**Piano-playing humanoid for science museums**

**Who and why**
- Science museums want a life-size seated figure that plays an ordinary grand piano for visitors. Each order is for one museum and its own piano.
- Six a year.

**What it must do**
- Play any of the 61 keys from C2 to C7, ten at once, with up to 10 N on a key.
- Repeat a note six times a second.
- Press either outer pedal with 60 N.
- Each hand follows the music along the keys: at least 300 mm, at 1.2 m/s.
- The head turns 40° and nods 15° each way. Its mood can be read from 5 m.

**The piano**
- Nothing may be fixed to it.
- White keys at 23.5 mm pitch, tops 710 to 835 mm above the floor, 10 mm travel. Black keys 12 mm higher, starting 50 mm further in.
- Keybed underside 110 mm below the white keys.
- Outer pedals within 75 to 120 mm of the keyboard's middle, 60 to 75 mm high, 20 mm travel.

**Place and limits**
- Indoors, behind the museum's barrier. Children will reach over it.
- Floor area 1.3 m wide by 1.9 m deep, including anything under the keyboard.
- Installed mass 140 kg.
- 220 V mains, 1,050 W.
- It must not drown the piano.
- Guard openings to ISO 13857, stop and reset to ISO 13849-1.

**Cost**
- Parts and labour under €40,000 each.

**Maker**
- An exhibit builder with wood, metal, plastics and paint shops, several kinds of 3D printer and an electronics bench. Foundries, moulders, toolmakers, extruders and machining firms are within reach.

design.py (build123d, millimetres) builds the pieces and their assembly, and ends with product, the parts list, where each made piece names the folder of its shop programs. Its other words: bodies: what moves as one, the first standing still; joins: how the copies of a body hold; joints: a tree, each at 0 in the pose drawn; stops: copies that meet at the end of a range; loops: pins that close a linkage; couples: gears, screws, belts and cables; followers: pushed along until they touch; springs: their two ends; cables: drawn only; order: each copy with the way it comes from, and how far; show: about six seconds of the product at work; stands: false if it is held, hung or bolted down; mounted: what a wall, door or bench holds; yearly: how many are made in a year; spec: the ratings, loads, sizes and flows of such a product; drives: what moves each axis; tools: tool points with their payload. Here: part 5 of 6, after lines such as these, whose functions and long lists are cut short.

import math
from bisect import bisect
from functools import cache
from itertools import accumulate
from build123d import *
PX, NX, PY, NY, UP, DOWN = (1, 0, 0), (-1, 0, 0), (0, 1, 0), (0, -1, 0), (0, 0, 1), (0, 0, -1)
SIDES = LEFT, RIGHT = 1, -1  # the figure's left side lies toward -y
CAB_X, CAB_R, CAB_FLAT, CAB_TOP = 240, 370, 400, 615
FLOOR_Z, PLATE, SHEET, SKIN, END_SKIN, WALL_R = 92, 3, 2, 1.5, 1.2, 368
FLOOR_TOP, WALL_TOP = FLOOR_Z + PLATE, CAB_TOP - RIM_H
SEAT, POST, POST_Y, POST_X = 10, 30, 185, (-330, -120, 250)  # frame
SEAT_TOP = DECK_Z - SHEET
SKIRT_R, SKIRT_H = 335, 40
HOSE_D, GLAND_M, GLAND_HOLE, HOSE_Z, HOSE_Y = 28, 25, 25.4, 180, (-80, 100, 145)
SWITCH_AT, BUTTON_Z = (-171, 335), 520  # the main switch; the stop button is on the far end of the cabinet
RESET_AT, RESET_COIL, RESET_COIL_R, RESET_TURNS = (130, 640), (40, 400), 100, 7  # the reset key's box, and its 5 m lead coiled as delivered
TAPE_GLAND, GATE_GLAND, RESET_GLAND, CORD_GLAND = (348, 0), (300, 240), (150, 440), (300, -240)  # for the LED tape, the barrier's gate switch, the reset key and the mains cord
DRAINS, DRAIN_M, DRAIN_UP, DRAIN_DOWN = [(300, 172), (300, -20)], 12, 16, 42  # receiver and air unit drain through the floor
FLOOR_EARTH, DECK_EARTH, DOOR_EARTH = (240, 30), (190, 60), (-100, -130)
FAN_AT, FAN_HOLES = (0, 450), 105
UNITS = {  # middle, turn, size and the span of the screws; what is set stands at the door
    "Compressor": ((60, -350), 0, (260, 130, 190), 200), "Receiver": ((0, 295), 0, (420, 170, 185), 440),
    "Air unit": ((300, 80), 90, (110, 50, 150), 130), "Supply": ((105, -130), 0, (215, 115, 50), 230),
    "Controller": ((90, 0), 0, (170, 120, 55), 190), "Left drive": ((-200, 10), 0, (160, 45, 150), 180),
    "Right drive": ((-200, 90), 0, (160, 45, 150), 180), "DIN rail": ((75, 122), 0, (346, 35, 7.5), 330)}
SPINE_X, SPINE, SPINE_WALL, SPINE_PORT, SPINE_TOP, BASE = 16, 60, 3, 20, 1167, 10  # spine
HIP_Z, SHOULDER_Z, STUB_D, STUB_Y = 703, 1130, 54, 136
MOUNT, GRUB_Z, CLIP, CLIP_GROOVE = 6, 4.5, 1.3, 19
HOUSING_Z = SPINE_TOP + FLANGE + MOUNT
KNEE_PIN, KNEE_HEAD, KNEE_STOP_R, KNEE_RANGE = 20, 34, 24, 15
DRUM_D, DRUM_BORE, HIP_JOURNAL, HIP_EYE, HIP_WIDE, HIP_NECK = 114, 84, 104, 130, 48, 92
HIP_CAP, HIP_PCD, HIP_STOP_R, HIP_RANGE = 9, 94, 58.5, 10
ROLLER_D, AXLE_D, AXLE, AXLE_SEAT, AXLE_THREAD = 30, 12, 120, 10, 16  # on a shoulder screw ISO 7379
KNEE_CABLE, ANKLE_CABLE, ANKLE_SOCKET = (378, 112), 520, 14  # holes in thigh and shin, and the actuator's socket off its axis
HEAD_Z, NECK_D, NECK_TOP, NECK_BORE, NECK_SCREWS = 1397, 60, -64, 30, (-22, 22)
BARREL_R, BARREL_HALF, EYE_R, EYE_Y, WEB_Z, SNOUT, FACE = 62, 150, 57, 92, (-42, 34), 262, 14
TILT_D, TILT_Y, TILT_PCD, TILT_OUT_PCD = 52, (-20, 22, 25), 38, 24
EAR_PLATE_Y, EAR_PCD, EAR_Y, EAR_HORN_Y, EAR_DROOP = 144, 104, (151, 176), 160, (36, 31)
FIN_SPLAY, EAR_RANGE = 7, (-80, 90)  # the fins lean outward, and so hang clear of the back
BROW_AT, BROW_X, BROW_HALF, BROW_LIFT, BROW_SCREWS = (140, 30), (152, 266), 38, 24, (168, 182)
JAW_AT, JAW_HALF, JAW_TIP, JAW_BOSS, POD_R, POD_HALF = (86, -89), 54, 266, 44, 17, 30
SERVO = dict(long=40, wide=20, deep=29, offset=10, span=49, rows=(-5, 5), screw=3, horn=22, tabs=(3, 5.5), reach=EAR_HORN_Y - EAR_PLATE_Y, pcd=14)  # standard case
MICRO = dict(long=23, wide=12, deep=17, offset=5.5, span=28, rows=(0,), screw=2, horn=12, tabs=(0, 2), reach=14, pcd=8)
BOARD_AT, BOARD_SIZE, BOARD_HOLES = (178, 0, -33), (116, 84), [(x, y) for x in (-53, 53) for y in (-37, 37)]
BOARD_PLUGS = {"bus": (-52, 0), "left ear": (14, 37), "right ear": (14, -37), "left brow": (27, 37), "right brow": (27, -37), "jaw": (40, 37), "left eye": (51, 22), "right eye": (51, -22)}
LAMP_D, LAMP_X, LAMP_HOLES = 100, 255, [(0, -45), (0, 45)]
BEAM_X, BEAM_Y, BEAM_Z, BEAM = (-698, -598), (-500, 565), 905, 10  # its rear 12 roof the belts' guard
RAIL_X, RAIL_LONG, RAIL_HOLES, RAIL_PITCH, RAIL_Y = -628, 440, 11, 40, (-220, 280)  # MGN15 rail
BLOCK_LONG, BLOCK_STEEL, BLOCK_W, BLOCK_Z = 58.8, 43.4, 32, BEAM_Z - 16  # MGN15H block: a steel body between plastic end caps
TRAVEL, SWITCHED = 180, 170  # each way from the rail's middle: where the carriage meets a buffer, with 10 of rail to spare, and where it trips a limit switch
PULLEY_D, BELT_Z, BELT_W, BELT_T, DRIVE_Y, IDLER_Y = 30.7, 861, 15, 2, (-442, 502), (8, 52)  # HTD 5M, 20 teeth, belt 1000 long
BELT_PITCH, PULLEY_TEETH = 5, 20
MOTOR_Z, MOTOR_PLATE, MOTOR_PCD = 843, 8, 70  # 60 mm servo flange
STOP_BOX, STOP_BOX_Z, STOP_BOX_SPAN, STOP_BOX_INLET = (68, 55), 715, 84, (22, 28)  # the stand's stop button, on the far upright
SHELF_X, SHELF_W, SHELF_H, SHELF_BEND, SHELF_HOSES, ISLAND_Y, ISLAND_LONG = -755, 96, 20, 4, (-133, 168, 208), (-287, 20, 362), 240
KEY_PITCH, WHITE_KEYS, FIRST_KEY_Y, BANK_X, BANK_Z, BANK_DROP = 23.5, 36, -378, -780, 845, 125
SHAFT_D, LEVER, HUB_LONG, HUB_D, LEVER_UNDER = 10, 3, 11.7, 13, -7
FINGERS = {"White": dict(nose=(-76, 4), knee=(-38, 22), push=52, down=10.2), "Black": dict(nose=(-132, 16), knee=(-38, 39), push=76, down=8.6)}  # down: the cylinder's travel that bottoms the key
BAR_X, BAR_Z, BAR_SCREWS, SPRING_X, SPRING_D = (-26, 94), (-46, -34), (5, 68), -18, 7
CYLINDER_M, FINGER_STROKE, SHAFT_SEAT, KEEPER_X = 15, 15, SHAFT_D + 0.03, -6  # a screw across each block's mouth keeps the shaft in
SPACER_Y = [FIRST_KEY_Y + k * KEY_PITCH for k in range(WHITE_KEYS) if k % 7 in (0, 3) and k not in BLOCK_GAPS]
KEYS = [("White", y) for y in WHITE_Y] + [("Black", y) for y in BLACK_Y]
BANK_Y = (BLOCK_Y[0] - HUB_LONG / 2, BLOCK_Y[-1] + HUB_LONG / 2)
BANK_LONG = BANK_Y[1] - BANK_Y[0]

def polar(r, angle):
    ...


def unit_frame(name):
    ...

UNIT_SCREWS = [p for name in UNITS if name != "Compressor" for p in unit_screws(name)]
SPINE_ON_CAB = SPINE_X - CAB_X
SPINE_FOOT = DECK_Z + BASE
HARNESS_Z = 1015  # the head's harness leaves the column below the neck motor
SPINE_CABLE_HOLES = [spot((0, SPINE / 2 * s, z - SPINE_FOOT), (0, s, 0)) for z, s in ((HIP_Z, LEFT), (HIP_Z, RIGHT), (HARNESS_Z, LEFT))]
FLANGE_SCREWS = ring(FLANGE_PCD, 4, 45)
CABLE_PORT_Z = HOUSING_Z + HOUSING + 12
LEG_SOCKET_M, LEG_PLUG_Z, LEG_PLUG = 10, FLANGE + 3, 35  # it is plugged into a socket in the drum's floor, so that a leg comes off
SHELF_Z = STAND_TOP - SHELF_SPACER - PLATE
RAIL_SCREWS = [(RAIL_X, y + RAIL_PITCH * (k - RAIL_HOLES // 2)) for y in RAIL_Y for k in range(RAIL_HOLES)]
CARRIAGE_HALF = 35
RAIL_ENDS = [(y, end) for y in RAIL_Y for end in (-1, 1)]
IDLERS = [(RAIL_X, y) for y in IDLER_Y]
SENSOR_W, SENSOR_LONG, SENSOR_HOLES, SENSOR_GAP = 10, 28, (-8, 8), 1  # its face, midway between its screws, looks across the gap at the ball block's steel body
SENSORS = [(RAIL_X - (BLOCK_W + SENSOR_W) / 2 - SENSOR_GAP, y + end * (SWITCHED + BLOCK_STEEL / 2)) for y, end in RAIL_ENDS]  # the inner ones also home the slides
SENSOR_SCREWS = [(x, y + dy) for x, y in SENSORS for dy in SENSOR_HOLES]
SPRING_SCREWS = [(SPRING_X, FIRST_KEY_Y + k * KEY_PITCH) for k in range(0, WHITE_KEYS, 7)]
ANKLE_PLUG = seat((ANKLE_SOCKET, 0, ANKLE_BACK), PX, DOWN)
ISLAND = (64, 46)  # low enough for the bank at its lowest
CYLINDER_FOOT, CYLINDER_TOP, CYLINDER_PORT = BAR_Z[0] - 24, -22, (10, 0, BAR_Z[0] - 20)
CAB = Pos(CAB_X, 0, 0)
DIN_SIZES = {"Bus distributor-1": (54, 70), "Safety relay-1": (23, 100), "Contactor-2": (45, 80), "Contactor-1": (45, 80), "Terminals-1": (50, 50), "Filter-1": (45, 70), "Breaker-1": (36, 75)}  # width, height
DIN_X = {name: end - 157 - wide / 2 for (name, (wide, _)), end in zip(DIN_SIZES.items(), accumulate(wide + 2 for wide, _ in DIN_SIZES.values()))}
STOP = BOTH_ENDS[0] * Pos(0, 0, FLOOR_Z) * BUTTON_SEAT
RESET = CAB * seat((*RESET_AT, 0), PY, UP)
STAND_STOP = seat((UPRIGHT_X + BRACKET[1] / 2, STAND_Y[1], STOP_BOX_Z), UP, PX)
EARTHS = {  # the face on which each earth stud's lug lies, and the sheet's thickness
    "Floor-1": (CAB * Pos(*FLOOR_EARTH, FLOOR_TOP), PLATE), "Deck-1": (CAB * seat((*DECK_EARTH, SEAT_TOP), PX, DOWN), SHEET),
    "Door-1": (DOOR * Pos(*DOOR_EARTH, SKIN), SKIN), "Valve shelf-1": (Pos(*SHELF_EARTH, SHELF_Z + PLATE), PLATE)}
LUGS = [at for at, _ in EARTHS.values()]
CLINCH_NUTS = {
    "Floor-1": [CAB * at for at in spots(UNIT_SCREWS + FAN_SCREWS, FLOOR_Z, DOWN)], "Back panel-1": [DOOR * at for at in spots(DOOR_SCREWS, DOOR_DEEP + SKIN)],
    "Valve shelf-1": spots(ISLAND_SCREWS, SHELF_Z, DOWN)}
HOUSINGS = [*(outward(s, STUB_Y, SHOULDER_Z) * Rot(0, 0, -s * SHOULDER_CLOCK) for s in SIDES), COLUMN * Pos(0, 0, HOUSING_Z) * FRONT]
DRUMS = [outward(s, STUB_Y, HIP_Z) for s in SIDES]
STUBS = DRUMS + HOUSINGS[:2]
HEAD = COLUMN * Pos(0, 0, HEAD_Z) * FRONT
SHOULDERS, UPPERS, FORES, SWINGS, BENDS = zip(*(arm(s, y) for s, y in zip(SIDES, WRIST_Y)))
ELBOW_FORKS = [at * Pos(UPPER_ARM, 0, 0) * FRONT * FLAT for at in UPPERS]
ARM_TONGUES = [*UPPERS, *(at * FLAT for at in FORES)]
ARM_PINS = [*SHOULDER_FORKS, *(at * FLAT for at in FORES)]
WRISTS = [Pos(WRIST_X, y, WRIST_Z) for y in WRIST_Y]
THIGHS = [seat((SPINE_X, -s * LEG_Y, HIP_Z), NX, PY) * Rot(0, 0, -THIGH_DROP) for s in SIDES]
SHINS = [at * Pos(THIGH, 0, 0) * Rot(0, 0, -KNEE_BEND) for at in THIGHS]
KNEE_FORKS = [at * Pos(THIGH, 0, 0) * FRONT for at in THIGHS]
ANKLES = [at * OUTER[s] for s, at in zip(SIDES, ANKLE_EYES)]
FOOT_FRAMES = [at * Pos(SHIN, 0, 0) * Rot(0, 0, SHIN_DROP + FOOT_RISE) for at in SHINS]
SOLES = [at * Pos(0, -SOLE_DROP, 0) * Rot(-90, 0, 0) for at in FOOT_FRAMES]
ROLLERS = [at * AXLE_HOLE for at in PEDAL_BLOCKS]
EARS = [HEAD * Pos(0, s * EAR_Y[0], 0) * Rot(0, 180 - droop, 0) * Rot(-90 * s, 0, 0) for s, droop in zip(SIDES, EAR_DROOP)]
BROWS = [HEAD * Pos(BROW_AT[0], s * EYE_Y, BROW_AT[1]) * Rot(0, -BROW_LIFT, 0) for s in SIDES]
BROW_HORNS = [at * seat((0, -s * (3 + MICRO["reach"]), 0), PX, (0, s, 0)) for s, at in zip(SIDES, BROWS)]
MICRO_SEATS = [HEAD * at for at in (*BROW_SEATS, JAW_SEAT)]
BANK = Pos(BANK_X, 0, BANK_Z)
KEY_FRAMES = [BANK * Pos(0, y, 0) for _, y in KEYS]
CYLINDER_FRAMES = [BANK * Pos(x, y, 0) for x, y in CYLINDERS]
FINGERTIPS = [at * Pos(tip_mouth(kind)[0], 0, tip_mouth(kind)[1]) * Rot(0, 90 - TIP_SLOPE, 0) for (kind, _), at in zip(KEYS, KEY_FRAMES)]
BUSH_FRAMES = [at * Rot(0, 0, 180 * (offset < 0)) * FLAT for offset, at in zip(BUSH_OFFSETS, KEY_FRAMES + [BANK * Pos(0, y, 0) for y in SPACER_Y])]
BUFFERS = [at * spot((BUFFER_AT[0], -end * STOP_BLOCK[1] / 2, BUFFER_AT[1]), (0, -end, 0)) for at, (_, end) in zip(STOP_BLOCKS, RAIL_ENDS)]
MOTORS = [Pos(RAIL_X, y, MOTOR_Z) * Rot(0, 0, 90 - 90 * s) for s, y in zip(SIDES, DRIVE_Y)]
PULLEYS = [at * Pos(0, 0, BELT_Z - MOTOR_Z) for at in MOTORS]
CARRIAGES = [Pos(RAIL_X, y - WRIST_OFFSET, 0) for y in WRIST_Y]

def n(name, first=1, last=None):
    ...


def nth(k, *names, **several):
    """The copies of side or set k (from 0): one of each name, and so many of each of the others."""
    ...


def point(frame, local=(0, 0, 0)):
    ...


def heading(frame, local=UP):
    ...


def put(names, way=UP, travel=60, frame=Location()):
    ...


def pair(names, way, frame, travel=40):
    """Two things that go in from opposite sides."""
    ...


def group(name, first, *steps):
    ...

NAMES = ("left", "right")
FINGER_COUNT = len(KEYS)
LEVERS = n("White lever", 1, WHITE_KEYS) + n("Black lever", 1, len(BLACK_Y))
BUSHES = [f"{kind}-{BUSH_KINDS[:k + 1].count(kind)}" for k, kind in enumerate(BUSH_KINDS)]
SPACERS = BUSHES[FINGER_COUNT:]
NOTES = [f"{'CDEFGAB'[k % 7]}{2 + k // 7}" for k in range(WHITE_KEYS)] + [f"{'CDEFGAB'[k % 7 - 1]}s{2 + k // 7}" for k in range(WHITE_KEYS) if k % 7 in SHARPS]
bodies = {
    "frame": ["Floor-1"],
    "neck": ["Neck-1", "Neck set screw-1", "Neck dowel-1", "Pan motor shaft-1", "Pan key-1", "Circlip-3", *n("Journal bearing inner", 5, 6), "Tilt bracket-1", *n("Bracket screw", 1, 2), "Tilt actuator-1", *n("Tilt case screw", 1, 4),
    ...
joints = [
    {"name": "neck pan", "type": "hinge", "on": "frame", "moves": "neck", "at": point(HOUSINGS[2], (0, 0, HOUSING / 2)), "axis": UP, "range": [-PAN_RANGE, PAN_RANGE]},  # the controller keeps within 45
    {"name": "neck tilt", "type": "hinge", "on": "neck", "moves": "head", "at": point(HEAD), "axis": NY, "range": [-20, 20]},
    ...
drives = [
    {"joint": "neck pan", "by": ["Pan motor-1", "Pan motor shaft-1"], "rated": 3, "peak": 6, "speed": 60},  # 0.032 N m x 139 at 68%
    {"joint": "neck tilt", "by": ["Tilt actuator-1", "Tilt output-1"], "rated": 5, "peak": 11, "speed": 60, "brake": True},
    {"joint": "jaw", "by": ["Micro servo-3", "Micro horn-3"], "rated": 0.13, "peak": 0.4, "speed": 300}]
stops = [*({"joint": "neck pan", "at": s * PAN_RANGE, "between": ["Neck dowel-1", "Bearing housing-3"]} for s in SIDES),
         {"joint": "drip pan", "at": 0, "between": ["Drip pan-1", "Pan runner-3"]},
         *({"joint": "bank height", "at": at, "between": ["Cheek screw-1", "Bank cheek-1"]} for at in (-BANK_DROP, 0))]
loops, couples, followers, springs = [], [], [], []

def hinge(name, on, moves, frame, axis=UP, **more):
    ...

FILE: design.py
for k, (s, side) in enumerate(zip(SIDES, NAMES)):
    bodies |= {
        f"{side} ear": [f"{side.title()} ear-1", *nth(k, "Ear horn", "Ear dome", Ear_screw=2)],
        f"{side} brow": nth(k, "Brow", "Brow lever", "Micro horn", Lever_screw=2, Brow_screw=2),
        f"{side} shoulder": nth(k, "Shoulder fork", "Circlip", "Inner spacer", "Arm pin", "Arm pin cap", "Arm pin screw", Journal_bearing_inner=2, Arm_bearing_inner=2),
        f"{side} upper arm": nth(k, "Arm tongue", "Bearing spacer", "Upper arm tube", "Elbow fork", Arm_bearing_outer=2, Arm_socket_screw=2, Upper_arm_cover=2, Cover_screw=4)
        + nth(k + 2, "Inner spacer", "Arm pin", "Arm pin cap", "Arm pin screw", Arm_bearing_inner=2) + nth(k + 4, Arm_socket_screw=2),
        f"{side} forearm": nth(k, "Forearm tube", "Wrist nose", "Wrist stud", "Wrist socket", "Forearm cover", "Forearm cover mirrored", Nose_screw=2)
        + nth(k + 2, "Arm tongue", "Bearing spacer", Arm_bearing_outer=2, Arm_socket_screw=2, Cover_screw=4),
        f"{side} carriage": nth(k, "Carriage", "Ball block", "Belt clamp", "Wrist ball", "Wrist nut", Carriage_screw=4, Clamp_screw=3),
        f"{side} pulley": nth(k, "Drive pulley", "Slide motor shaft", "Pulley key", "Pulley screw"),
        f"{side} idler": nth(k, "Idler wheel"),
        f"{side} thigh": nth(k, "Hip eye", "Hip collar", "Hip collar screw", "Thigh tube", "Knee fork", "Knee pin", "Knee cap", "Knee screw", "Knee dowel", Knee_socket_screw=2, Eye_screw=2, Thigh_cover=2)
        + nth(k + 4, Cover_screw=4),
        f"{side} shin": nth(k, "Knee tongue", "Shin tube", "Ankle eye", "Ankle actuator", "Ankle plug", Ankle_case_screw=4, Shin_cover=2) + nth(k + 2, Knee_socket_screw=2, Eye_screw=2) + nth(k + 6, Cover_screw=4),
        f"{side} foot": nth(k, "Ankle output", "Foot cheek", "Ankle cap", "Sole", "Pedal block", "Pedal axle", Ankle_screw=4, Sole_screw=6),
        f"{side} roller": nth(k, "Pedal roller")}
    # While the head is turned or tipped back, the controller keeps the ears above the shoulders: 45 below the horizontal at the most.
    hinge(f"{side} ear", "head", f"{side} ear", EARS[k], (0, 0, s), range=[EAR_DROOP[k] + angle for angle in EAR_RANGE])
    hinge(f"{side} brow", "head", f"{side} brow", BROWS[k], PY, range=[-6, BROW_LIFT])
    # The arm's joints have no stops of their own: these ranges are free, and the wrist keeps the arm within them
    hinge(f"{side} shoulder pitch", "frame", f"{side} shoulder", SHOULDERS[k], PY, range=[-45, 45])
    hinge(f"{side} shoulder swing", f"{side} shoulder", f"{side} upper arm", UPPERS[k], range=sorted(round(s * angle - SWINGS[k]) for angle in (-19.5, 90)))
    hinge(f"{side} elbow", f"{side} upper arm", f"{side} forearm", FORES[k], NY, range=[round(angle - BENDS[k]) for angle in (0, 100)])
    travel = [RAIL_Y[k] + end * TRAVEL - CARRIAGES[k].position.Y for end in (-1, 1)]  # from buffer to buffer; the controller stays 15 short of each
    joints.append({"name": f"{side} hand", "type": "slide", "on": "frame", "moves": f"{side} carriage", "at": point(CARRIAGES[k], (0, 0, BEAM_Z - 6)), "axis": PY, "range": travel})
    hinge(f"{side} pulley", "frame", f"{side} pulley", PULLEYS[k])
    hinge(f"{side} idler", "frame", f"{side} idler", Pos(*IDLERS[k], BELT_Z))
    hinge(f"{side} hip", "frame", f"{side} thigh", THIGHS[k], range=[0, HIP_RANGE], holds_by=nth(k, "Hip cap", "Hip eye"))
    hinge(f"{side} knee", f"{side} thigh", f"{side} shin", SHINS[k], range=[0, KNEE_RANGE], holds_by=nth(k, "Knee fork", "Knee tongue"))
    hinge(f"{side} ankle", f"{side} shin", f"{side} foot", FOOT_FRAMES[k], range=[-20, 0])
    hinge(f"{side} roller", f"{side} foot", f"{side} roller", ROLLERS[k] * Pos(0, 0, AXLE / 2))
    stops += [{"joint": f"{side} hand", "at": at, "between": [f"Carriage-{k + 1}", f"Buffer-{2 * k + 1 + end}"]} for end, at in enumerate(travel)]
    stops += [{"joint": f"{side} hip", "at": at, "between": nth(k, "Hip eye", "Hip dowel")} for at in (0, HIP_RANGE)]
    stops += [{"joint": f"{side} knee", "at": at, "between": nth(k, "Knee tongue", "Knee dowel")} for at in (0, KNEE_RANGE)]
    loops.append({"between": [f"{side} forearm", f"{side} carriage"], "type": "ball", "at": point(WRISTS[k]), "axis": UP})
    couples += [{"follows": f"{side} pulley", "drive": f"{side} hand", "ratio": 360 / (PULLEY_TEETH * BELT_PITCH), "between": nth(k, "Drive pulley", "Belt clamp"), "belt": f"Belt-{k + 1}"},
                {"follows": f"{side} idler", "drive": f"{side} pulley", "between": nth(k, "Idler wheel", "Drive pulley"), "belt": f"Belt-{k + 1}"}]
    drives += [{"joint": f"{side} ear", "by": nth(k, "Ear servo", "Ear horn"), "rated": 0.65, "peak": 2, "speed": 300},  # a hobby servo holds a third of its stall torque
               {"joint": f"{side} brow", "by": nth(k, "Micro servo", "Micro horn"), "rated": 0.13, "peak": 0.4, "speed": 300},
               {"joint": f"{side} hand", "by": nth(k, "Slide motor", "Slide motor shaft"), "rated": 115, "peak": 340, "speed": 1500},  # 0.64 N m x 3 on 20 teeth of 5 mm
               {"joint": f"{side} ankle", "by": nth(k, "Ankle actuator", "Ankle output"), "rated": 12, "peak": 25, "speed": 100}]

for k, note in enumerate(NOTES):
    bodies |= {f"rod {note}": nth(k, "Cylinder rod", "Rod cap"), f"finger {note}": [LEVERS[k], BUSHES[k], *nth(k, "Fingertip", "Felt pad")]}
    joints.append({"name": f"key {note}", "type": "slide", "on": "bank", "moves": f"rod {note}", "at": point(CYLINDER_FRAMES[k], (0, 0, -30)), "axis": UP, "range": [0, FINGER_STROKE]})
    hinge(f"finger {note}", "bank", f"finger {note}", KEY_FRAMES[k], NY, range=[0, math.degrees(math.atan((FINGER_STROKE + 1) / FINGERS[KEYS[k][0]]["push"]))])
    followers.append({"joint": f"finger {note}", "between": [LEVERS[k], f"Rod cap-{k + 1}"], "toward": -1})
    springs.append({"copy": f"Finger spring-{k + 1}", "from": ["bank", point(KEY_FRAMES[k], (SPRING_X, 0, BAR_Z[0]))], "to": [f"finger {note}", point(KEY_FRAMES[k], (SPRING_X, 0, LEVER_UNDER))]})
    drives.append({"joint": f"key {note}", "by": nth(k, "Cylinder", "Cylinder rod"), "rated": 25, "peak": 28, "speed": 250})  # 10 mm bore at 0.4 MPa, less its spring of 3 to 6 N


def joined(how, first, *others):
    return [[first, other, how] for other in others]


WALLS, JOURNALS = ["Button wall-1", "End wall-1"], ("Shoulder fork-1", "Shoulder fork-2", "Neck-1")
CLINCHED = {sheet: n("Clinch nut", last - len(places) + 1, last) for (sheet, places), last in zip(CLINCH_NUTS.items(), accumulate(map(len, CLINCH_NUTS.values())))}
joins = [
    *joined("weld", "Floor-1", *n("Foot pad", 1, 2), *n("Front pad", 1, 2), *n("Skirt", 1, 2), *n("Pan runner", 1, 3), *n("Post", 1, 6), *WALLS, "Front panel-1", "Back panel-1"),  # TIG, stitched on the thin sheet
    *joined("weld", "Seat plate-1", *n("Post", 1, 4)), *joined("weld", "Rear bar-1", *n("Post", 5, 6)), *joined("weld", "Deck-1", *n("Rim", 1, 2)),
    *joined("weld", "Front panel-1", *WALLS), *joined("weld", "Back panel-1", *WALLS),
    *joined("weld", "Spine-1", "Spine base-1", *n("Stub", 1, 4), "Flange-5"), *(nth(k, "Stub", "Flange") + ["weld"] for k in range(4)),
    *(nth(k, "Stand post", other) + ["weld"] for k in range(2) for other in ("Stand foot", "Stand bracket")), *joined("weld", "Belt guard-1", *n("Guard end", 1, 2)),  # TIG
    *joined("glue", "LED tape-1", *n("Skirt", 1, 2)), ["Top-1", "Deck-1", "glue"], ["Label plate-1", "End wall-1", "glue"],
    *joined("glue", "Chest-1", "Belly-1", "Collar front-1"), *joined("glue", "Upper back-1", "Lower back-1", "Collar back-1"), ["Head base-1", "Tilt bearing outer-1", "glue"],
    *(nth(k, "Eye lens", "Pupil") + ["glue"] for k in range(2)), *joined("glue", "Face plate-1", *n("Eye lens", 1, 2)),
    ["Left ear-1", "Ear dome-1", "snap"], ["Right ear-1", "Ear dome-2", "snap"], *joined("snap", "Spine-1", *n("Grommet", 1, 3)), *joined("snap", "Floor-1", *n("Blind grommet", 1, 4)),
    *joined("clamp", "DIN rail-1", *DIN_SIZES),
    *(join for sheet, nuts in CLINCHED.items() for join in joined("press", sheet, *nuts)),
    *([sheet, f"Earth stud-{k + 1}", "press"] for k, sheet in enumerate(EARTHS)), *joined("press", "Deck-1", *n("Deck stud", 1, 2)),
    *(join for k, shell in enumerate(("Pelvis front", "Pelvis front", "Waist front", "Belly", "Chest")) for join in joined("press", f"{shell}-1", *nth(k, Shell_insert=2))), ["Head base-1", "Jaw insert-1", "press"],
    *([shaft, f"Circlip-{k + 1}", "snap"] for k, shaft in enumerate(JOURNALS)),
    *(join for k, shaft in enumerate(JOURNALS) for join in joined("glue", shaft, *nth(k, Journal_bearing_inner=2))),
    *(join for k in range(3) for join in joined("press", f"Bearing housing-{k + 1}", *nth(k, Journal_bearing_outer=2))),
    *(join for k in range(4) for join in joined("press", f"Arm tongue-{k + 1}", *nth(k, Arm_bearing_outer=2))),
    *(nth(k, a, b) + ["press"] for k in range(2) for a, b in (("Hip cap", "Hip dowel"), ("Knee fork", "Knee dowel"))), ["Neck-1", "Neck dowel-1", "press"],
    *(join for k in range(FINGER_COUNT) for join in joined("snap", LEVERS[k], BUSHES[k], f"Fingertip-{k + 1}")),
    *(nth(k, "Fingertip", "Felt pad") + ["glue"] for k in range(FINGER_COUNT))]


def earth_stud(k):
    return put(f"Earth stud-{k + 1}", DOWN, 15, LUGS[k])


def earthed(k, travel=40):
    return [put(f"Earth {name}-{k + 1}", UP, travel, LUGS[k]) for name in ("lock washer", "lug", "nut")]


def journal_group(k, shaft):
    frame = HOUSINGS[k]
    return [f"Bearing housing-{k + 1}", put(nth(2 * k, "Journal bearing outer", "Journal bearing inner"), DOWN, 40, frame), put(nth(2 * k + 1, "Journal bearing outer", "Journal bearing inner"), UP, 30, frame),
            put(shaft, UP, 70, frame), put(f"Circlip-{k + 1}", DOWN, 30, frame)]


def tongue_group(k):
    frame = ARM_TONGUES[k]
    return [f"Arm tongue-{k + 1}", put(nth(2 * k, "Arm bearing outer", "Arm bearing inner"), UP, 40, frame), put(nth(k, "Bearing spacer", "Inner spacer"), UP, 40, frame),
            put(nth(2 * k + 1, "Arm bearing outer", "Arm bearing inner"), UP, 40, frame)]


def pinned(k):
    return [*pair(nth(k, "Arm pin", "Arm pin cap"), DOWN, ARM_PINS[k], 55), put(f"Arm pin screw-{k + 1}", UP, 30, ARM_PINS[k])]


def covered(halves, first, way, frame):
    screws = nth(first, Cover_screw=4)
    return [*pair(halves, way, frame, 70), *pair([screws[::2], screws[1::2]], way, frame, 60)]


def arm_steps(k):
    upper, fore, side = UPPERS[k], FORES[k], NAMES[k]
    return [
        group(f"{side} upper arm", *tongue_group(k), put(f"Upper arm tube-{k + 1}", PX, 40, upper), put(f"Elbow fork-{k + 1}", PX, 40, upper), *pair(nth(k, Arm_socket_screw=2), UP, upper),
              *pair(nth(k + 4, Arm_socket_screw=2), UP, ELBOW_FORKS[k]), *covered(nth(k, Upper_arm_cover=2), k, UP, upper)),
        put(f"@{side} upper arm", PX, 90, upper), *pinned(k),
        group(f"{side} forearm", *tongue_group(k + 2), put(f"Forearm tube-{k + 1}", PX, 40, fore), put(f"Wrist nose-{k + 1}", PX, 40, fore), *pair(nth(k + 2, Arm_socket_screw=2), NY, fore),
              *pair(nth(k, Nose_screw=2), UP, fore), put(f"Wrist stud-{k + 1}", PX, 20, fore), put(nth(k, "Wrist socket", "Wrist ball"), PX, 30, fore), *covered(nth(k, "Forearm cover mirrored", "Forearm cover"), k + 2, PY, fore)),
        put(f"@{side} forearm", PX, 70, fore), *pinned(k + 2)]


def leg_steps(k):
    thigh, shin, knee, ankle, side, screws = THIGHS[k], SHINS[k], KNEE_FORKS[k], ANKLES[k], NAMES[k], nth(k, Sole_screw=6)
    return [
        group(f"{side} foot", f"Foot cheek-{k + 1}", put(f"Sole-{k + 1}", DOWN, 110, SOLES[k]), put(screws[:4], DOWN, 20, SOLES[k]), put(f"Pedal block-{k + 1}", DOWN, 20, SOLES[k]),
              put(screws[4:], UP, 30, SOLES[k]), put(f"Pedal roller-{k + 1}", UP, 20, ROLLERS[k]), put(f"Pedal axle-{k + 1}", UP, 145, ROLLERS[k])),
        group(f"{side} shin", f"Knee tongue-{k + 1}", put(f"Shin tube-{k + 1}", PX, 40, shin), put(f"Ankle eye-{k + 1}", PX, 40, shin), *pair(nth(k + 2, Knee_socket_screw=2), UP, shin),
              *pair(nth(k + 2, Eye_screw=2), NY, shin), put(nth(k, "Ankle actuator", "Ankle output"), DOWN, 70, ankle), put(nth(k, Ankle_case_screw=4), DOWN, 30, ankle), put(f"Ankle plug-{k + 1}", DOWN, 20, ankle),
              put(f"@{side} foot", UP, 120, ankle), put(f"Ankle cap-{k + 1}", UP, 20, ankle), put(nth(k, Ankle_screw=4), UP, 35, ankle), *covered(nth(k, Shin_cover=2), k + 6, PY, shin)),
        group(f"{side} leg", f"Thigh tube-{k + 1}", put(f"Hip collar-{k + 1}", NX, 65, thigh), put(f"Hip eye-{k + 1}", NX, 40, thigh), *pair(nth(k, Eye_screw=2), PY, thigh),
              put(f"Hip collar screw-{k + 1}", UP, 40, thigh), put(f"Knee fork-{k + 1}", PX, 40, thigh), *pair(nth(k, Knee_socket_screw=2), UP, knee), *covered(nth(k, Thigh_cover=2), k + 4, PY, thigh),
              put(f"@{side} shin", PX, 90, shin), *pair(nth(k, "Knee pin", "Knee cap"), DOWN, knee, 75), put(nth(k, "Knee screw", "Knee dowel"), UP, 35, knee)),
        put(f"@{side} leg", UP, 70, DRUMS[k]), put(f"Leg plug-{k + 1}", UP, 130, DRUMS[k]), put(f"Hip cap-{k + 1}", UP, 20, DRUMS[k]), put(nth(k, "Hip dowel", Hip_screw=8), UP, 30, DRUMS[k])]


def finger_group(k):
    return group(f"finger {NOTES[k]}", LEVERS[k], put(BUSHES[k], DOWN, 15, BUSH_FRAMES[k]), put(f"Fingertip-{k + 1}", DOWN, 30, FINGERTIPS[k]), put(f"Felt pad-{k + 1}", DOWN, 10))


def threaded():
    """Fingers and spacers go on the shaft one by one, from its middle outward."""
    middle, places = sum(BANK_Y) / 2, [y for _, y in KEYS] + SPACER_Y
    row = sorted(zip(places, [f"@finger {note}" for note in NOTES] + SPACERS), key=lambda item: abs(item[0] - middle))
    return [put(name, PY if y > middle else NY, round(BANK_LONG / 2 - abs(y - middle) + HUB_LONG)) for y, name in row]


def slid_under(names, by, lift=20):
    return {"put": names, "path": [[0, 0, lift], [by, 0, 0], [0, 0, 600]]}


def from_below(names, by):
    """In from the side, between forearms and thighs, and up under the beam."""
    return {"put": names, "path": [[0, 0, -by], [0, -CARRIAGE_HALF - 3, 0], [0, 0, by - 90], [200, 0, 0], [0, -1100, 0]]}


UNDER_SEAT = [f"Unit screw-{k + 1}" for k, (x, y) in enumerate(UNIT_SCREWS) if x < POST_X[1] + 25 and abs(y) < POST_Y]
UNDER_BAR = [f"Unit screw-{k + 1}" for k, (x, y) in enumerate(UNIT_SCREWS) if abs(x - POST_X[2]) < 25 and abs(y) < POST_Y]
UNDER_BLOCKS = [f"Rail screw-{k + 1}" for k, (_, y) in enumerate(RAIL_SCREWS) if any(abs(y - at.position.Y) < BLOCK_LONG / 2 + 3 for at in CARRIAGES)]
order = [  # Clinch nuts and studs go into the bare sheets; each weldment is coated before anything else is fitted to it.
    {"put": ["Floor-1"]}, put(CLINCHED["Floor-1"], DOWN, 10), earth_stud(0), put(n("Foot pad", 1, 2) + n("Front pad", 1, 2) + n("Pan runner", 1, 3), DOWN, 20), put("Skirt-1", DOWN, 40), put("Skirt-2", DOWN, 40), put(n("Post", 1, 6)), put(["Seat plate-1", "Rear bar-1"]),
    put("Front panel-1", NX), group("back panel", "Back panel-1", put(CLINCHED["Back panel-1"], NX, 10)), put("@back panel", PX), *pair(WALLS, PY, CAB, 400), *earthed(0, 60), put("LED tape-1", DOWN, 45),
    *(group(f"foot {k + 1}", f"Levelling foot-{k + 1}", put(f"Foot nut-{k + 1}", UP, 30)) for k in range(4)), put([f"@foot {k + 1}" for k in range(4)], DOWN, 55),
    put(n("Floor anchor", 1, 4), UP, 700), put(n("Blind grommet", 1, 4), UP, 600),
    group("rail", "DIN rail-1", put(list(DIN_SIZES), UP, 20)), {"put": ["@rail"], "path": [[0, 0, 120], [0, -40, 0], [500, 0, 0]]},
    group("compressor", "Compressor-1", put(n("Rubber mount", 1, 4), DOWN, 20), put(n("Mount nut", 1, 4), UP, 20)), put("@compressor", UP, 600), put(n("Mount nut", 5, 8), DOWN, 20),
    slid_under(n("Servo drive", 1, 2), 220, 130), put(["Receiver-1", "Air unit-1", "Supply-1", "Controller-1", "Fan-1"], UP, 600), slid_under(UNDER_SEAT, 260, 220), slid_under(UNDER_BAR, -60, 220),
    put([*n("Cable gland", 1, 3), "Cord gland-1", *n("Drain outlet", 1, 2), *(name for name in n("Unit screw", 1, len(UNIT_SCREWS)) if name not in UNDER_SEAT + UNDER_BAR), *n("Fan screw", 1, 4)], UP, 600),
    put([*n("Cable gland nut", 1, 3), "Cord gland nut-1", *n("Drain nut", 1, 2)], DOWN, 45),
    put(n("Hose gland", 1, 3), NX), {"put": n("Gland nut", 1, 3), "path": [[11, 0, 0], [0, 0, 600]]},
    put("Main switch-1", PX), put("Panel nut-1", NX, 55), put("Stop button-1", PY), put("Panel nut-2", NY, 55),
    group("deck", "Deck-1", put(n("Deck stud", 1, 2), UP, 25), earth_stud(1), put("Rim-1", NY, 600), put("Rim-2", PY, 600), *earthed(1)), put("@deck"),
    {"put": n("Deck nut", 1, 2), "path": [[0, 0, -120], [300, 0, 0]]}, put("Top-1"),
    group("spine", "Spine base-1", put("Spine-1"), *(put(f"{name}-{k + 1}", UP, 30, STUBS[k]) for name in ("Stub", "Flange") for k in range(4)), put("Flange-5"),
          *(put(f"Grommet-{k + 1}", UP, 120, at) for k, at in enumerate(SPINE_CABLE_HOLES))), put("@spine"), put(n("Spine bolt", 1, 4), UP, 35),
    *(step for k in range(2) for step in (
        put(f"Hip drum-{k + 1}", UP, 20, DRUMS[k]), put(nth(k, "Leg socket", Drum_screw=4), UP, 150, DRUMS[k]),
        group(f"{NAMES[k]} shoulder", *journal_group(k, f"Shoulder fork-{k + 1}")), put(f"@{NAMES[k]} shoulder", UP, 20, HOUSINGS[k]),
        *({"put": [name], "path": [heading(HOUSINGS[k], (0, 0, 24)), heading(HOUSINGS[k], (x, y, 0))]} for name, (x, y) in zip(nth(k, Housing_screw=4), FLANGE_SCREWS)))),
    group("pan motor", "Motor mount-1", put(["Pan motor-1", "Pan motor shaft-1"], DOWN, 40), put(n("Pan motor screw", 1, 4), UP, 30), put("Pan key-1", NX, 10, HEAD)),
    group("neck column", "Neck-1", put("Neck dowel-1", DOWN, 20)), group("neck", *journal_group(2, "@neck column"), put("@pan motor", DOWN, 40), put("Neck set screw-1", PX, 50, HEAD)), put("@neck", UP, 140), put(n("Neck housing screw", 1, 4), UP, 170),
    group("waist", "Waist front-1", put(nth(2, Shell_insert=2), PX, 15)), group("pelvis", "Pelvis front-1", put(n("Shell insert", 1, 4), PX, 15)),
    group("chest", "Belly-1", put("Chest-1"), put("Collar front-1"), put(n("Shell insert", 7, 10), PX, 15)), group("back", "Lower back-1", put("Upper back-1"), put("Collar back-1")),
    put("@waist", NX, 150), put("Waist back-1", PX, 150), put(["@pelvis", "@chest"], NX, 180), put(["Pelvis back-1", "@back"], PX, 200), put(n("Shell screw", 1, 10), PX, 220),
    put("Spine cover-1", PX), put(n("Spine cover screw", 1, 2), PX, 40),
    put("Tilt bracket-1"), put(n("Bracket screw", 1, 2), UP, 100), put(["Tilt actuator-1", "Tilt output-1"], NY), put(n("Tilt case screw", 1, 4), PY, 20),
    group("head", "Head base-1", put(["Tilt bearing outer-1", "Tilt bearing inner-1"], PY, 130), put("Jaw insert-1", PY, 20), put("Head board-1"), put(n("Board screw", 5, 8)),
          *(step for k in range(3) for step in (put(nth(k, "Micro servo", "Micro horn"), UP, 40, MICRO_SEATS[k]), put(nth(k, Micro_servo_screw=2), UP, 30, MICRO_SEATS[k]))),
          *(step for k in range(2) for step in (put(f"Brow lever-{k + 1}", UP, 30, BROW_HORNS[k]), put(nth(k, Lever_screw=2), UP, 30, BROW_HORNS[k]))),
          put("Jaw-1", NX), put(n("Jaw screw", 1, 2), NY, 30), put("Pivot screw-2", PY, 30)),
    put("@head", UP, 130), put(n("Tilt output screw", 1, 4), NY, 140), put("Pivot screw-1", PY, 140),
    group("face", "Face plate-1", put(n("Eye lens", 1, 2), NX, 20), put(n("Pupil", 1, 2), NX, 20), put(n("Eye board", 1, 2), PX, 20), put(n("Board screw", 1, 4), PX, 20)),
    put("@face", NX), put("Head lid-1", UP, 100), *pair(n("Face screw", 1, 2), UP, HEAD, 20),
    *(step for k in range(2) for step in (
        group(f"{NAMES[k]} ear drive", f"Ear plate-{k + 1}", put(nth(k, "Ear servo", "Ear horn"), UP, 50, EARS[k]), put(nth(k, Ear_servo_screw=4), UP, 20, EARS[k])),
        put(f"@{NAMES[k]} ear drive", UP, 50, EARS[k]), put(nth(k, Ear_plate_screw=4), UP, 25, EARS[k]), put(f"{NAMES[k].title()} ear-1", UP, 30, EARS[k]), put(nth(k, Ear_screw=2), UP, 30, EARS[k]),
        put(f"Ear dome-{k + 1}", UP, 20, EARS[k]), put(f"Brow-{k + 1}", UP, 40, BROWS[k]), put(nth(k, Brow_screw=2), UP, 20, BROWS[k]))),
    *arm_steps(0), *arm_steps(1), *leg_steps(0), *leg_steps(1),
    *(group(f"{NAMES[k]} post", f"Stand foot-{k + 1}", put(f"Stand post-{k + 1}"), put(f"Stand bracket-{k + 1}"), put(nth(k, Jack_screw=3), UP, 15)) for k in range(2)),
    *(step for k, s in enumerate(SIDES) for step in (put(f"@{NAMES[k]} post", (0, -s, 0), 100), put(n("Floor anchor", 5 + 3 * k, 7 + 3 * k), UP, 40))),
    group("shelf", "Valve shelf-1", put(CLINCHED["Valve shelf-1"], DOWN, 10), earth_stud(3), *earthed(3), put(n("Hose gland", 4, 6), DOWN, 20), put(n("Gland nut", 4, 6), UP, 30), put(n("Valve island", 1, 3)), put(n("Island screw", 1, 6), UP, 110)),
    put(n("Shelf spacer", 1, 4), DOWN, 20), {"put": ["@shelf"], "path": [[0, 0, -60], [0, -1200, 0]]}, put(n("Shelf screw", 1, 4), DOWN, 20),
    *(finger_group(k) for k in range(FINGER_COUNT)),
    group("fingers", "Finger shaft-1", *threaded()),
    group("bank", "Cylinder bar-1", put(n("Cylinder", 1, FINGER_COUNT) + n("Cylinder rod", 1, FINGER_COUNT), DOWN, 50), put(n("Rod cap", 1, FINGER_COUNT), UP, 20), put(n("Bank block", 1, 4)),
          put(n("Bar screw", 1, 8), DOWN, 40), put("Bank rail-1", PX, 20), put(n("Bar screw", 9, 16), PX, 30), put("@fingers", NX, 120), put(n("Keeper screw", 1, 4), UP, 80), put("Bank tie-1"), put(n("Tie screw", 1, 4), UP, 20),
          put(n("Finger spring", 1, FINGER_COUNT), DOWN, 50), put("Spring strip-1", DOWN, 30), put(n("Spring strip screw", 1, len(SPRING_SCREWS)), DOWN, 30),
          *pair(n("Bank cheek", 1, 2), NY, BANK, 20), *(step for name in ("Cheek washer", "Cheek screw") for step in pair([n(name, 1, 2), n(name, 3, 4)], NY, BANK, 30))),
    *(group(f"{NAMES[k]} drive", f"Motor plate-{k + 1}", put(nth(k, "Slide motor", "Slide motor shaft"), DOWN, 50), put(nth(k, Motor_screw=4), UP, 40), put(f"Pulley key-{k + 1}", NX, 10, MOTORS[k]),
            put(f"Drive pulley-{k + 1}", UP, 40), put(f"Pulley screw-{k + 1}", PX, 20, MOTORS[k])) for k in range(2)),
    *(group(f"stop {k + 1}", f"Stop block-{k + 1}", put(f"Buffer-{k + 1}", UP, 15, at)) for k, at in enumerate(BUFFERS)),

    group("beam", "Beam-1", put(n("Rail", 1, 2) + n("Ball block", 1, 2), DOWN, 20), put([name for name in n("Rail screw", 1, len(RAIL_SCREWS)) if name not in UNDER_BLOCKS], DOWN, 30),
          put(UNDER_BLOCKS, DOWN, 30) | {"aside": {name: [0, -70, 0] for name in n("Ball block", 1, 2)}}, put(["@stop 2", "@stop 3", *n("Home switch", 1, 4)], DOWN, 30),
          put(n("Stop block screw", 3, 6), UP, 30), put(n("Home switch screw", 1, len(SENSOR_SCREWS)), DOWN, 30), put(n("Idler stud", 1, 2), DOWN, 40), put(n("Beam screw", 5, 6), UP, 30), put(n("Idler hub", 1, 2) + n("Idler wheel", 1, 2), DOWN, 30),
          put(n("Motor pillar", 1, 2), DOWN, 20), put(["@left drive", "@right drive"], DOWN), put(n("Pillar washer", 1, 6), UP, 10), put(n("Pillar screw", 1, 6), UP, 80),
          put("@bank", DOWN), put(n("Hanger screw", 1, 4), UP, 30)),
    put("@beam", UP, 220), put(n("Beam screw", 1, 4), UP, 30),
    from_below(n("Carriage", 1, 2), 20), from_below(n("Carriage screw", 1, 8), 40),
    # With its motor slid in, each endless belt is hung over the drive pulley, through the 17 between shaft and rail, and lifted onto the idler from below.
    # The outer stops overhang the drive pulleys: they go on after the belts are tensioned, and come off, by two screws from above, to change one.
    {"put": n("Belt", 1, 2), "in_place": "wound"}, put(["@stop 1", "@stop 4"], PX), put(n("Stop block screw", 1, 2) + n("Stop block screw", 7, 8), UP, 30),
    *(put(names, DOWN, 20) for names in ("Idler strap-1", n("Idler washer", 1, 2), n("Idler screw", 1, 2))),
    from_below(n("Belt clamp", 1, 2), 18), put(n("Clamp screw", 1, 6), PX, 60), from_below(n("Wrist nut", 1, 2), 20),
    group("guard", "Belt guard-1", *pair(n("Guard end", 1, 2), NY, BANK, 10)),
    *({"put": names, "path": [[0, 0, -150], [0, -1200, 0]]} for names in (n("Guard spacer", 1, 4), ["@guard"], n("Guard screw", 1, 4))), put("Guard strip-1"), put(n("Guard screw", 5, 8), PX, 20),
    put("Stop box-1", PX, 20), put(n("Stop box screw", 1, 2), PX, 70), put("Stop button-2", PX, 60),
    group("door", "Door-1", earth_stud(2), *earthed(2)), put(n("Door spacer", 1, 4), PX), put("@door", PX), put(n("Door screw", 1, 4), PX, 40), put("Label plate-1", NY, 20),
    group("reset", "Reset box-1", put("Reset switch-1")), put("@reset", PY, 100), put("Drip pan-1", PX, 400)]


def via(*points, frame=Location(), body="frame"):
    """Points of a cable in a link's frame, each (x, y, z) or, with its heading, (x, y, z, heading)."""
    return [(body, Vector(point(frame, p[:3])), Vector(heading(frame, p[3])) if len(p) > 3 else None) for p in points]


def cable(d, finish, *runs):
    bodies, places, ways = zip(*(stop for run in runs for stop in run))
    ways = [way if way is not None else (places[k + 1] - at).normalized() + (at - places[k - 1]).normalized() for k, (at, way) in enumerate(zip(places, ways))]
    return {"d": d, "finish": finish, "through": [[body, [round(v, 2) for v in at], [round(v, 3) for v in way.normalized()]] for body, at, way in zip(bodies, places, ways)]}


def socket_of(name, along=0, way=UP):
    """A terminal on top of a unit in the cabinet; on a rail unit, along picks the front or the rear row."""
    if name in DIN_SIZES:
        (x, y), high = UNITS["DIN rail"][0], DIN_SIZES[name][1]
        return x + DIN_X[name], y + along, FLOOR_TOP + high - 20 * (abs(along) > 22), way
    return *point(unit_frame(name), (along, 0, UNITS[name][2][2])), way


def inside(*points):
    return via(*points, frame=CAB)


def jumper(d, finish, first, a, second, b):
    """An arch between two units."""
    start, end = socket_of(first, a), socket_of(second, b, DOWN)
    across = Vector(end[0] - start[0], end[1] - start[1])
    return cable(d, finish, inside(start, ((start[0] + end[0]) / 2, (start[1] + end[1]) / 2, max(start[2], end[2]) + 40 + across.length / 3, tuple(across)), end))


def hose(k, shift=0, lift=0):
    """From the cabinet's gland, sagging between the legs, up into the valve shelf. A lead lies beside its middle by shift, and above it by lift."""
    y0, y1, x1, z0, panel = HOSE_Y[k] + shift, SHELF_HOSES[k] + shift, SHELF_X + lift, HOSE_Z + lift, CAB_X - WALL_R
    low, rise = (((-284, 106), (-593, -137, 378)), ((-300, 122), (-630, 128, 420)), ((-320, 100), (-655, 162, 400)))[k]
    return via((panel - 6, y0, z0, NX), (panel - 30, y0, z0 - 1, NX), (low[0] - 40, 0.75 * y0 + 0.25 * (rise[1] + shift), low[1] + 8 + lift, (-1, 0, 0.1)),
               (rise[0] + 0.7 * lift, rise[1] + shift, rise[2] + 0.7 * lift), (x1, y1, SHELF_Z - 34, UP), (x1, y1, SHELF_Z - 6, UP))


def to_stand(source, k, shift, *ends, lift=0):
    return (inside(source, (-275, (source[1] + HOSE_Y[k]) / 2, 300), (-312, HOSE_Y[k] + shift, 220 + lift), (-WALL_R + 20, HOSE_Y[k] + shift, HOSE_Z + lift, NX)) + hose(k, shift, lift)
            + via((SHELF_X + lift, SHELF_HOSES[k] + shift, SHELF_Z + 16, UP), *ends))


def island_end(k, end, z, inward=True):
    return SHELF_X, ISLAND_Y[k] + end * (ISLAND_LONG / 2 - 12), SHELF_Z + z, (0, -end if inward else end, 0)


def up_spine(source, x, y):
    return inside(source, (SPINE_ON_CAB + 70, y, 380), (SPINE_ON_CAB + x, y, SEAT_TOP - 60, UP), (SPINE_ON_CAB + x, y, SPINE_FOOT + 30, UP))


def hip_cable(k):
    s = SIDES[k]
    return cable(5, GREY, up_spine(socket_of(BUS, 8 * s), 0, -6 * s), via((SPINE_X, -6 * s, HIP_Z - 28, UP), (SPINE_X, -s * 34, HIP_Z, (0, -s, 0))), via((0, 0, -2, UP), frame=DRUMS[k]))


def ankle_cable(k):
    s, thigh, shin, out, back_in = SIDES[k], f"{NAMES[k]} thigh", f"{NAMES[k]} shin", *KNEE_CABLE
    return cable(5, GREY, via((0, 0, LEG_PLUG_Z + LEG_PLUG, UP), frame=DRUMS[k]),
                 via((30, 0, 0, PX), (HIP_NECK, 0, 0, PX), (out - 34, 2, 0, PX), (out, -15.5, 0, (3, -4, 0)), (out + 21, -44, 0, (3, -4, 0)), (out + 56, -62, 0, PX), frame=THIGHS[k], body=thigh),
                 via((back_in - 56, -62, 0, PX), (back_in - 21, -44, 0, (3, 4, 0)), (back_in, -15.5, 0, (3, 4, 0)), (back_in + 34, 2, 0, PX), (ANKLE_CABLE - 34, 2, 0, PX), (ANKLE_CABLE, -15.5, 0, (3, -4, 0)),
                     (ANKLE_CABLE + 30, -32, 24 * s, (1, 0, s)), frame=SHINS[k], body=shin), via((22, 0, 15, NX), frame=ANKLES[k] * ANKLE_PLUG, body=shin))


def in_head(*points):
    return via(*points, frame=HEAD, body="head")


def plug_of(name, way=UP):
    x, y = BOARD_PLUGS[name]
    return BOARD_AT[0] + x, y, BOARD_AT[2] + 9, way


def finger_tube(rank, kind, y):
    """It drops in front of the motors, and hangs in a loop that lets the bank go down."""
    port, z = ISLAND_Y[rank // 21] + 10 * (rank % 21 - 10), SHELF_Z + 30
    return cable(4, "clear", via((*CYLINDER_PORT, PX), frame=BANK * Pos(FINGERS[kind]["push"], y, 0), body="bank"), via(*((-676, y, BANK_Z + CYLINDER_PORT[2] - drop, DOWN) for drop in (18, 44)), body="bank"),
                 via((-630, (y + port) / 2, z + 37, (0, (port - y) / 150, -1)), (-665, port, z, NX), (SHELF_X + ISLAND[0] / 2, port, z, NX)))


def switch_lead(k):
    """From a sensor input of the slide's own drive, through the nearer outer hose, along the shelf behind the islands, up behind the bank and over the guard's edge."""
    (x, y), (_, end), side = SENSORS[k], RAIL_ENDS[k], k // 2
    y -= 11 * end
    gland, lane = SHELF_HOSES[2 * side], SHELF_X + ISLAND[0] / 2 + 6
    way = math.copysign(1, y - gland)
    return cable(3, MAINS, to_stand(socket_of(f"{NAMES[side].title()} drive", 8 * end - 20), 2 * side, 0, (SHELF_X + 22, gland + 8 * way, SHELF_Z + 40, (2, way, 0)), lift=6.5 * end),
                 via((lane, gland + 52 * way, SHELF_Z + 14, (0, way, 0)), (lane, y - 42 * way, SHELF_Z + 14, (0, way, 0)), (lane + 22, y - 6 * way, SHELF_Z + 40), (x - 21, y, SHELF_Z + 90, UP),
                     (x - 21, y, 885, UP), (x - 11, y, BEAM_Z - 2, PX), (x - SENSOR_W / 2, y, BEAM_Z - 2, PX)))


def into_box(frame):
    return via((-STOP_BOX[0] / 2, *STOP_BOX_INLET, PX), (-4, 10.3, STOP_BOX_INLET[1], (1, -2, 0)), frame=frame)


def reset_lead(d=4):
    quarters = 4 * RESET_TURNS
    coil = [(*polar(RESET_COIL_R, 90 * k), d / 2 + d * (quarters - k) / 4, (*polar(1, 90 * k + 90), 0)) for k in range(1, quarters + 1)]
    return cable(d, GREY, inside(socket_of(RELAY, 15), (70, 290, 350), (*RESET_GLAND, FLOOR_TOP + 110, DOWN), (*RESET_GLAND, FLOOR_TOP + 26, DOWN), (*RESET_GLAND, FLOOR_Z - 8, DOWN)),
                 via(*coil, frame=CAB * Pos(RESET_COIL)), into_box(RESET))


def earth_wire(k, *runs):
    return cable(3, "green plastic", *runs, via((-16, 0, 2.5, PX), frame=LUGS[k]))


MAINS, GREY, AIR, SERVO_LEAD = "black rubber", "grey plastic", "blue plastic", "orange plastic"
TERMINALS, RELAY, BUS = "Terminals-1", "Safety relay-1", "Bus distributor-1"
# Rails
#   220 V, 10 A: cord from a box in the stage floor, main switch, breaker, filter, terminals; on to the supply, and through two poles of both contactors in series
#     to the compressor and both servo drives (3 x 1.5 mm2). Earth: a wire from the terminals to a stud on each of floor, deck, door and valve shelf.
#   24 V, 14.6 A, from the supply by fused terminals: controller 1 A; safety relay, coils, fan and LED tape 1.3 A. Through the third pole of both contactors (2.5 mm2)
#     to the bus distributor's fused sockets (0.75 mm2 with a CAN pair): valve islands 0.5 A (20 keys down), each ankle 2.8 A, pan 1.2 A, tilt with its brake 1.5 A
#     and head board 2.4 A. With every motor at its peak that is 13.5 A.
#   6 V, made twice on the head board, 5 A each: left ear, left brow and jaw take 4.1 A at stall, right ear and brow 3.3 A. Its 3.3 V is made from the 24 V.
#   Air, 0.4 MPa: compressor, receiver, air unit, left hose, the three islands, and a tube to each cylinder.
#     Receiver and air unit drain by closed tubes through the floor, so that nothing vents among the electrics. The open pan below gains 0.09 L a day, loses about as much
#     to the air, and holds four weeks' worth without that.
# Loads and inputs
#   Slide motors and their encoders: one servo drive each, by a hybrid cable in the middle hose; the drives hang on the controller's CAN, and their torque limit is set to 60 N.
#   Valve islands: CAN and 24 V in the right hose, looped from one to the next.
#   Home and limit switches, one at each end of a slide: the two sensor inputs of that slide's drive, by the left hose for the left slide and the right one for the right.
#     At a limit the drive brakes with its peak of 340 N: 2.2 kg at 1500 mm/s stop in 7.3, short of the buffer. Unbraked, their 2.9 J press the buffer in by 7.6 of its 10.
#   Ankle actuators, with their own drivers and encoders: a bus cable up the spine to a socket in the hip drum, and on through thigh and shin to a plug on the back cover.
#   Pan motor, with its own driver and encoder: a bus cable up the spine. Tilt actuator, whose driver lifts its brake: a bus cable up the spine and through the neck, and on to the head board.
#   Ear, brow and jaw servos and the eye boards: headers of the head board. Pressure switch: an input of the controller.
#   Stop buttons of cabinet and stand, and the gate switch of the museum's barrier: in series in both channels of the safety relay. Each channel opens one safe torque off input
#     of both drives, which then brake their motors dynamically, and drops one contactor; the third contact drops the dump valve. Only the reset key arms it again, and
#     only while both contactors' mirror contacts are closed. The controller reads its state.
#   Reset key: in a box of its own, on a 5 m lead. On site the box is screwed to the outside of the barrier, in sight of the figure and out of reach from within (ISO 13849-1, 5.2.2).
cables = [
    cable(7, MAINS, inside((*CORD_GLAND, 0, UP), (*CORD_GLAND, FLOOR_TOP + 10, UP), (*CORD_GLAND, FLOOR_TOP + 60, UP), (282, SWITCH_AT[0] - 12, 300), (WALL_R - 50, *SWITCH_AT, PX))),
    cable(7, MAINS, inside((WALL_R - 50, SWITCH_AT[0], SWITCH_AT[1] + 6, NX), (250, -60, 350), (212, 110, 260), socket_of("Breaker-1", 32, DOWN))),
    *(jumper(7, MAINS, *ends) for ends in (("Breaker-1", -32, "Filter-1", 32), ("Filter-1", -32, TERMINALS, -32), (TERMINALS, -32, "Supply", 80), (TERMINALS, 32, "Contactor-1", 32),
                                           ("Contactor-1", -32, "Contactor-2", 32), ("Contactor-2", -32, "Compressor", 85), ("Contactor-2", -32, "Left drive", 65), ("Contactor-2", -32, "Right drive", 65))),
    earth_wire(0, inside(socket_of(TERMINALS, 10), (160, 75, FLOOR_TOP + 110), (205, 40, FLOOR_TOP + 30))),
    earth_wire(1, inside(socket_of(TERMINALS, 15), (130, 90, 480), (140, DECK_EARTH[1], 585))),
    earth_wire(2, inside(socket_of(TERMINALS, 20), (220, 60, 420), (310, 110, 290)), via((-32, 0, 22, DOWN), frame=LUGS[2])),
    earth_wire(3, to_stand(socket_of(TERMINALS, -15), 2, 6), via((-42, -12, 36), (-48, 0, 16, DOWN), frame=LUGS[3])),
    *(jumper(6, GREY, *ends) for ends in (("Supply", 50, TERMINALS, -10), (TERMINALS, -20, "Contactor-1", 15), ("Contactor-1", -15, "Contactor-2", 15), ("Contactor-2", -15, BUS, 32))),
    *(jumper(5, GREY, *ends) for ends in ((TERMINALS, 0, "Controller", 70), (TERMINALS, 10, RELAY, 32), (RELAY, -32, "Contactor-1", 0), (RELAY, -32, "Contactor-2", 0),
                                          (RELAY, -20, "Left drive", 50), (RELAY, -20, "Right drive", 50), (RELAY, -32, "Controller", 40), (RELAY, -10, "Air unit", 35),
                                          ("Controller", 20, "Air unit", 15), ("Controller", -40, BUS, -32), ("Controller", 0, "Left drive", 35), ("Left drive", 10, "Right drive", 10))),
    cable(5, GREY, inside(socket_of(RELAY, 10), (-10, 280, BUTTON_Z - 60)), via((0, 0, -50, UP), frame=STOP)),
    reset_lead(),
    cable(5, GREY, to_stand(socket_of(RELAY, 0), 2, -6, (-718, 212, SHELF_Z + 36, (1, 1, 0)), (-685, 300, SHELF_Z + 36, PY), (-660, 470, SHELF_Z + 40, (1, 2, 0))), into_box(STAND_STOP)),
    cable(4, GREY, inside(socket_of(RELAY, 20), (120, 195, 330), (290, 235, 250), (*GATE_GLAND, FLOOR_TOP + 26, DOWN), (*GATE_GLAND, FLOOR_TOP, DOWN), (*GATE_GLAND, 0, DOWN))),
    cable(4, GREY, inside(socket_of(TERMINALS, 32), (150, 290, 320), (FAN_AT[0] + 58, FAN_AT[1], FLOOR_TOP + 25, DOWN))),
    cable(4, GREY, inside(socket_of(TERMINALS, -10), (250, 10, 240), (*TAPE_GLAND, FLOOR_TOP + 26, DOWN), (*TAPE_GLAND, FLOOR_TOP - 8, DOWN), (SKIRT_R + 3, TAPE_GLAND[1] + 18, FLOOR_Z - 16, (-1, 3, 0)))),
    jumper(8, AIR, "Compressor", -85, "Receiver", 60), jumper(8, AIR, "Receiver", 10, "Air unit", -10),
    cable(6, "clear", inside((196, 295, FLOOR_TOP + 55, PX), (268, 255, FLOOR_TOP + 52), (292, 200, FLOOR_TOP + 46, (1, -3, -0.3)), (*DRAINS[0], FLOOR_TOP + DRAIN_UP, DOWN))),
    cable(6, "clear", inside((DRAINS[1][0], 25, FLOOR_TOP + 55, NY), (*DRAINS[1], FLOOR_TOP + DRAIN_UP, DOWN))),
    *(cable(HOSE_D, "white plastic", hose(k)) for k in range(3)),
    cable(8, AIR, to_stand(socket_of("Air unit", -35), 0, 0, island_end(0, 1, 26))),
    *(cable(8, AIR, via(island_end(k, 1, 16, False), (SHELF_X - 22, (ISLAND_Y[k] + ISLAND_Y[k + 1]) / 2, SHELF_Z + 20, PY), island_end(k + 1, -1, 16))) for k in range(2)),
    *(cable(8, SERVO_LEAD, to_stand(socket_of(f"{side.title()} drive", -50), 1, -4.5 * s, (-716, SHELF_HOSES[1] - 4.5 * s, SHELF_Z + 40, (4, -s, 0)), (-662, SHELF_HOSES[1] - 80 * s, SHELF_Z + 72, (0, -s, 0)),
                                    (-655, DRIVE_Y[k] + s * 160, SHELF_Z + 96, (0, -s, 0)), (RAIL_X, DRIVE_Y[k] + s * 110, MOTOR_Z - 72, UP))) for k, (s, side) in enumerate(zip(SIDES, NAMES))),
    cable(6, GREY, to_stand(socket_of(BUS, -20), 2, 0, island_end(2, -1, 28))),
    *(cable(6, GREY, via(island_end(k + 1, -1, 24, False), (SHELF_X + 20, (ISLAND_Y[k] + ISLAND_Y[k + 1]) / 2, SHELF_Z + 28, NY), island_end(k, 1, 24))) for k in range(2)),
    *(switch_lead(k) for k in range(len(SENSORS))),
    *(finger_tube(rank, *key) for rank, key in enumerate(sorted(KEYS, key=lambda key: key[1]))),
    *(lead(k) for k in range(2) for lead in (hip_cable, ankle_cable)),
    cable(5, GREY, up_spine(socket_of(BUS, 0), -9, 0), via((SPINE_X - 9, 0, HOUSING_Z - MOUNT - 3 - 112, UP))),
    cable(5, GREY, up_spine(socket_of(BUS, 18), 9, 0),
          via((SPINE_X + 3, 2, HARNESS_Z - 30, UP), (SPINE_X, SPINE / 2, HARNESS_Z, (0, 3, 1)), (SPINE_X + 25, 58, 1060), (SPINE_X + 70, 50, 1140), (SPINE_X + 92, 15, 1205)),
          via((-66, 0, CABLE_PORT_Z - HEAD_Z - 2), (-NECK_D / 2, 0, CABLE_PORT_Z - HEAD_Z + 1, PX), (2, 0, CABLE_PORT_Z - HEAD_Z + 36, UP), (0, 0, -TILT_D / 2, UP), frame=HEAD, body="neck")),
    cable(5, GREY, via((TILT_D / 2, 0, 0, PX), frame=HEAD, body="neck"), in_head((70, 14, 8), (104, 6, 6), plug_of("bus", DOWN))),
    *(cable(3, MAINS, in_head(plug_of(f"{side} ear"), (150, 44 * s, 4), (70, 70 * s, -8), (SERVO["wide"] / 2, s * (EAR_PLATE_Y - 22), -20, NX))) for s, side in zip(SIDES, NAMES)),
    *(cable(3, MAINS, in_head(plug_of(f"{side} brow"), (170, 36 * s, 14), (BROW_AT[0] - 8, s * (EYE_Y - 3 - MICRO["reach"] - MICRO["deep"]), BROW_AT[1] - 3, (0, s, 0)))) for s, side in zip(SIDES, NAMES)),
    cable(3, MAINS, in_head(plug_of("jaw"), (150, 16, 2, NX), (98, 18, -20), (JAW_AT[0], 20, JAW_AT[1] + MICRO["long"] - MICRO["offset"], DOWN))),
    *(cable(3, MAINS, in_head(plug_of(f"{side} eye"), (232, 50 * s, 2), (LAMP_X - 8, s * EYE_Y, 0, PX))) for s, side in zip(SIDES, NAMES))]


def chord(*notes, down=True):
    return {f"key {note}": FINGERS["Black" if "s" in note else "White"]["down"] * down for note in notes}


PEDAL_POINTS = [point(Pos(0, 0, -ROLLER_D / 2) * at, (0, 0, AXLE / 2)) for at in ROLLERS]
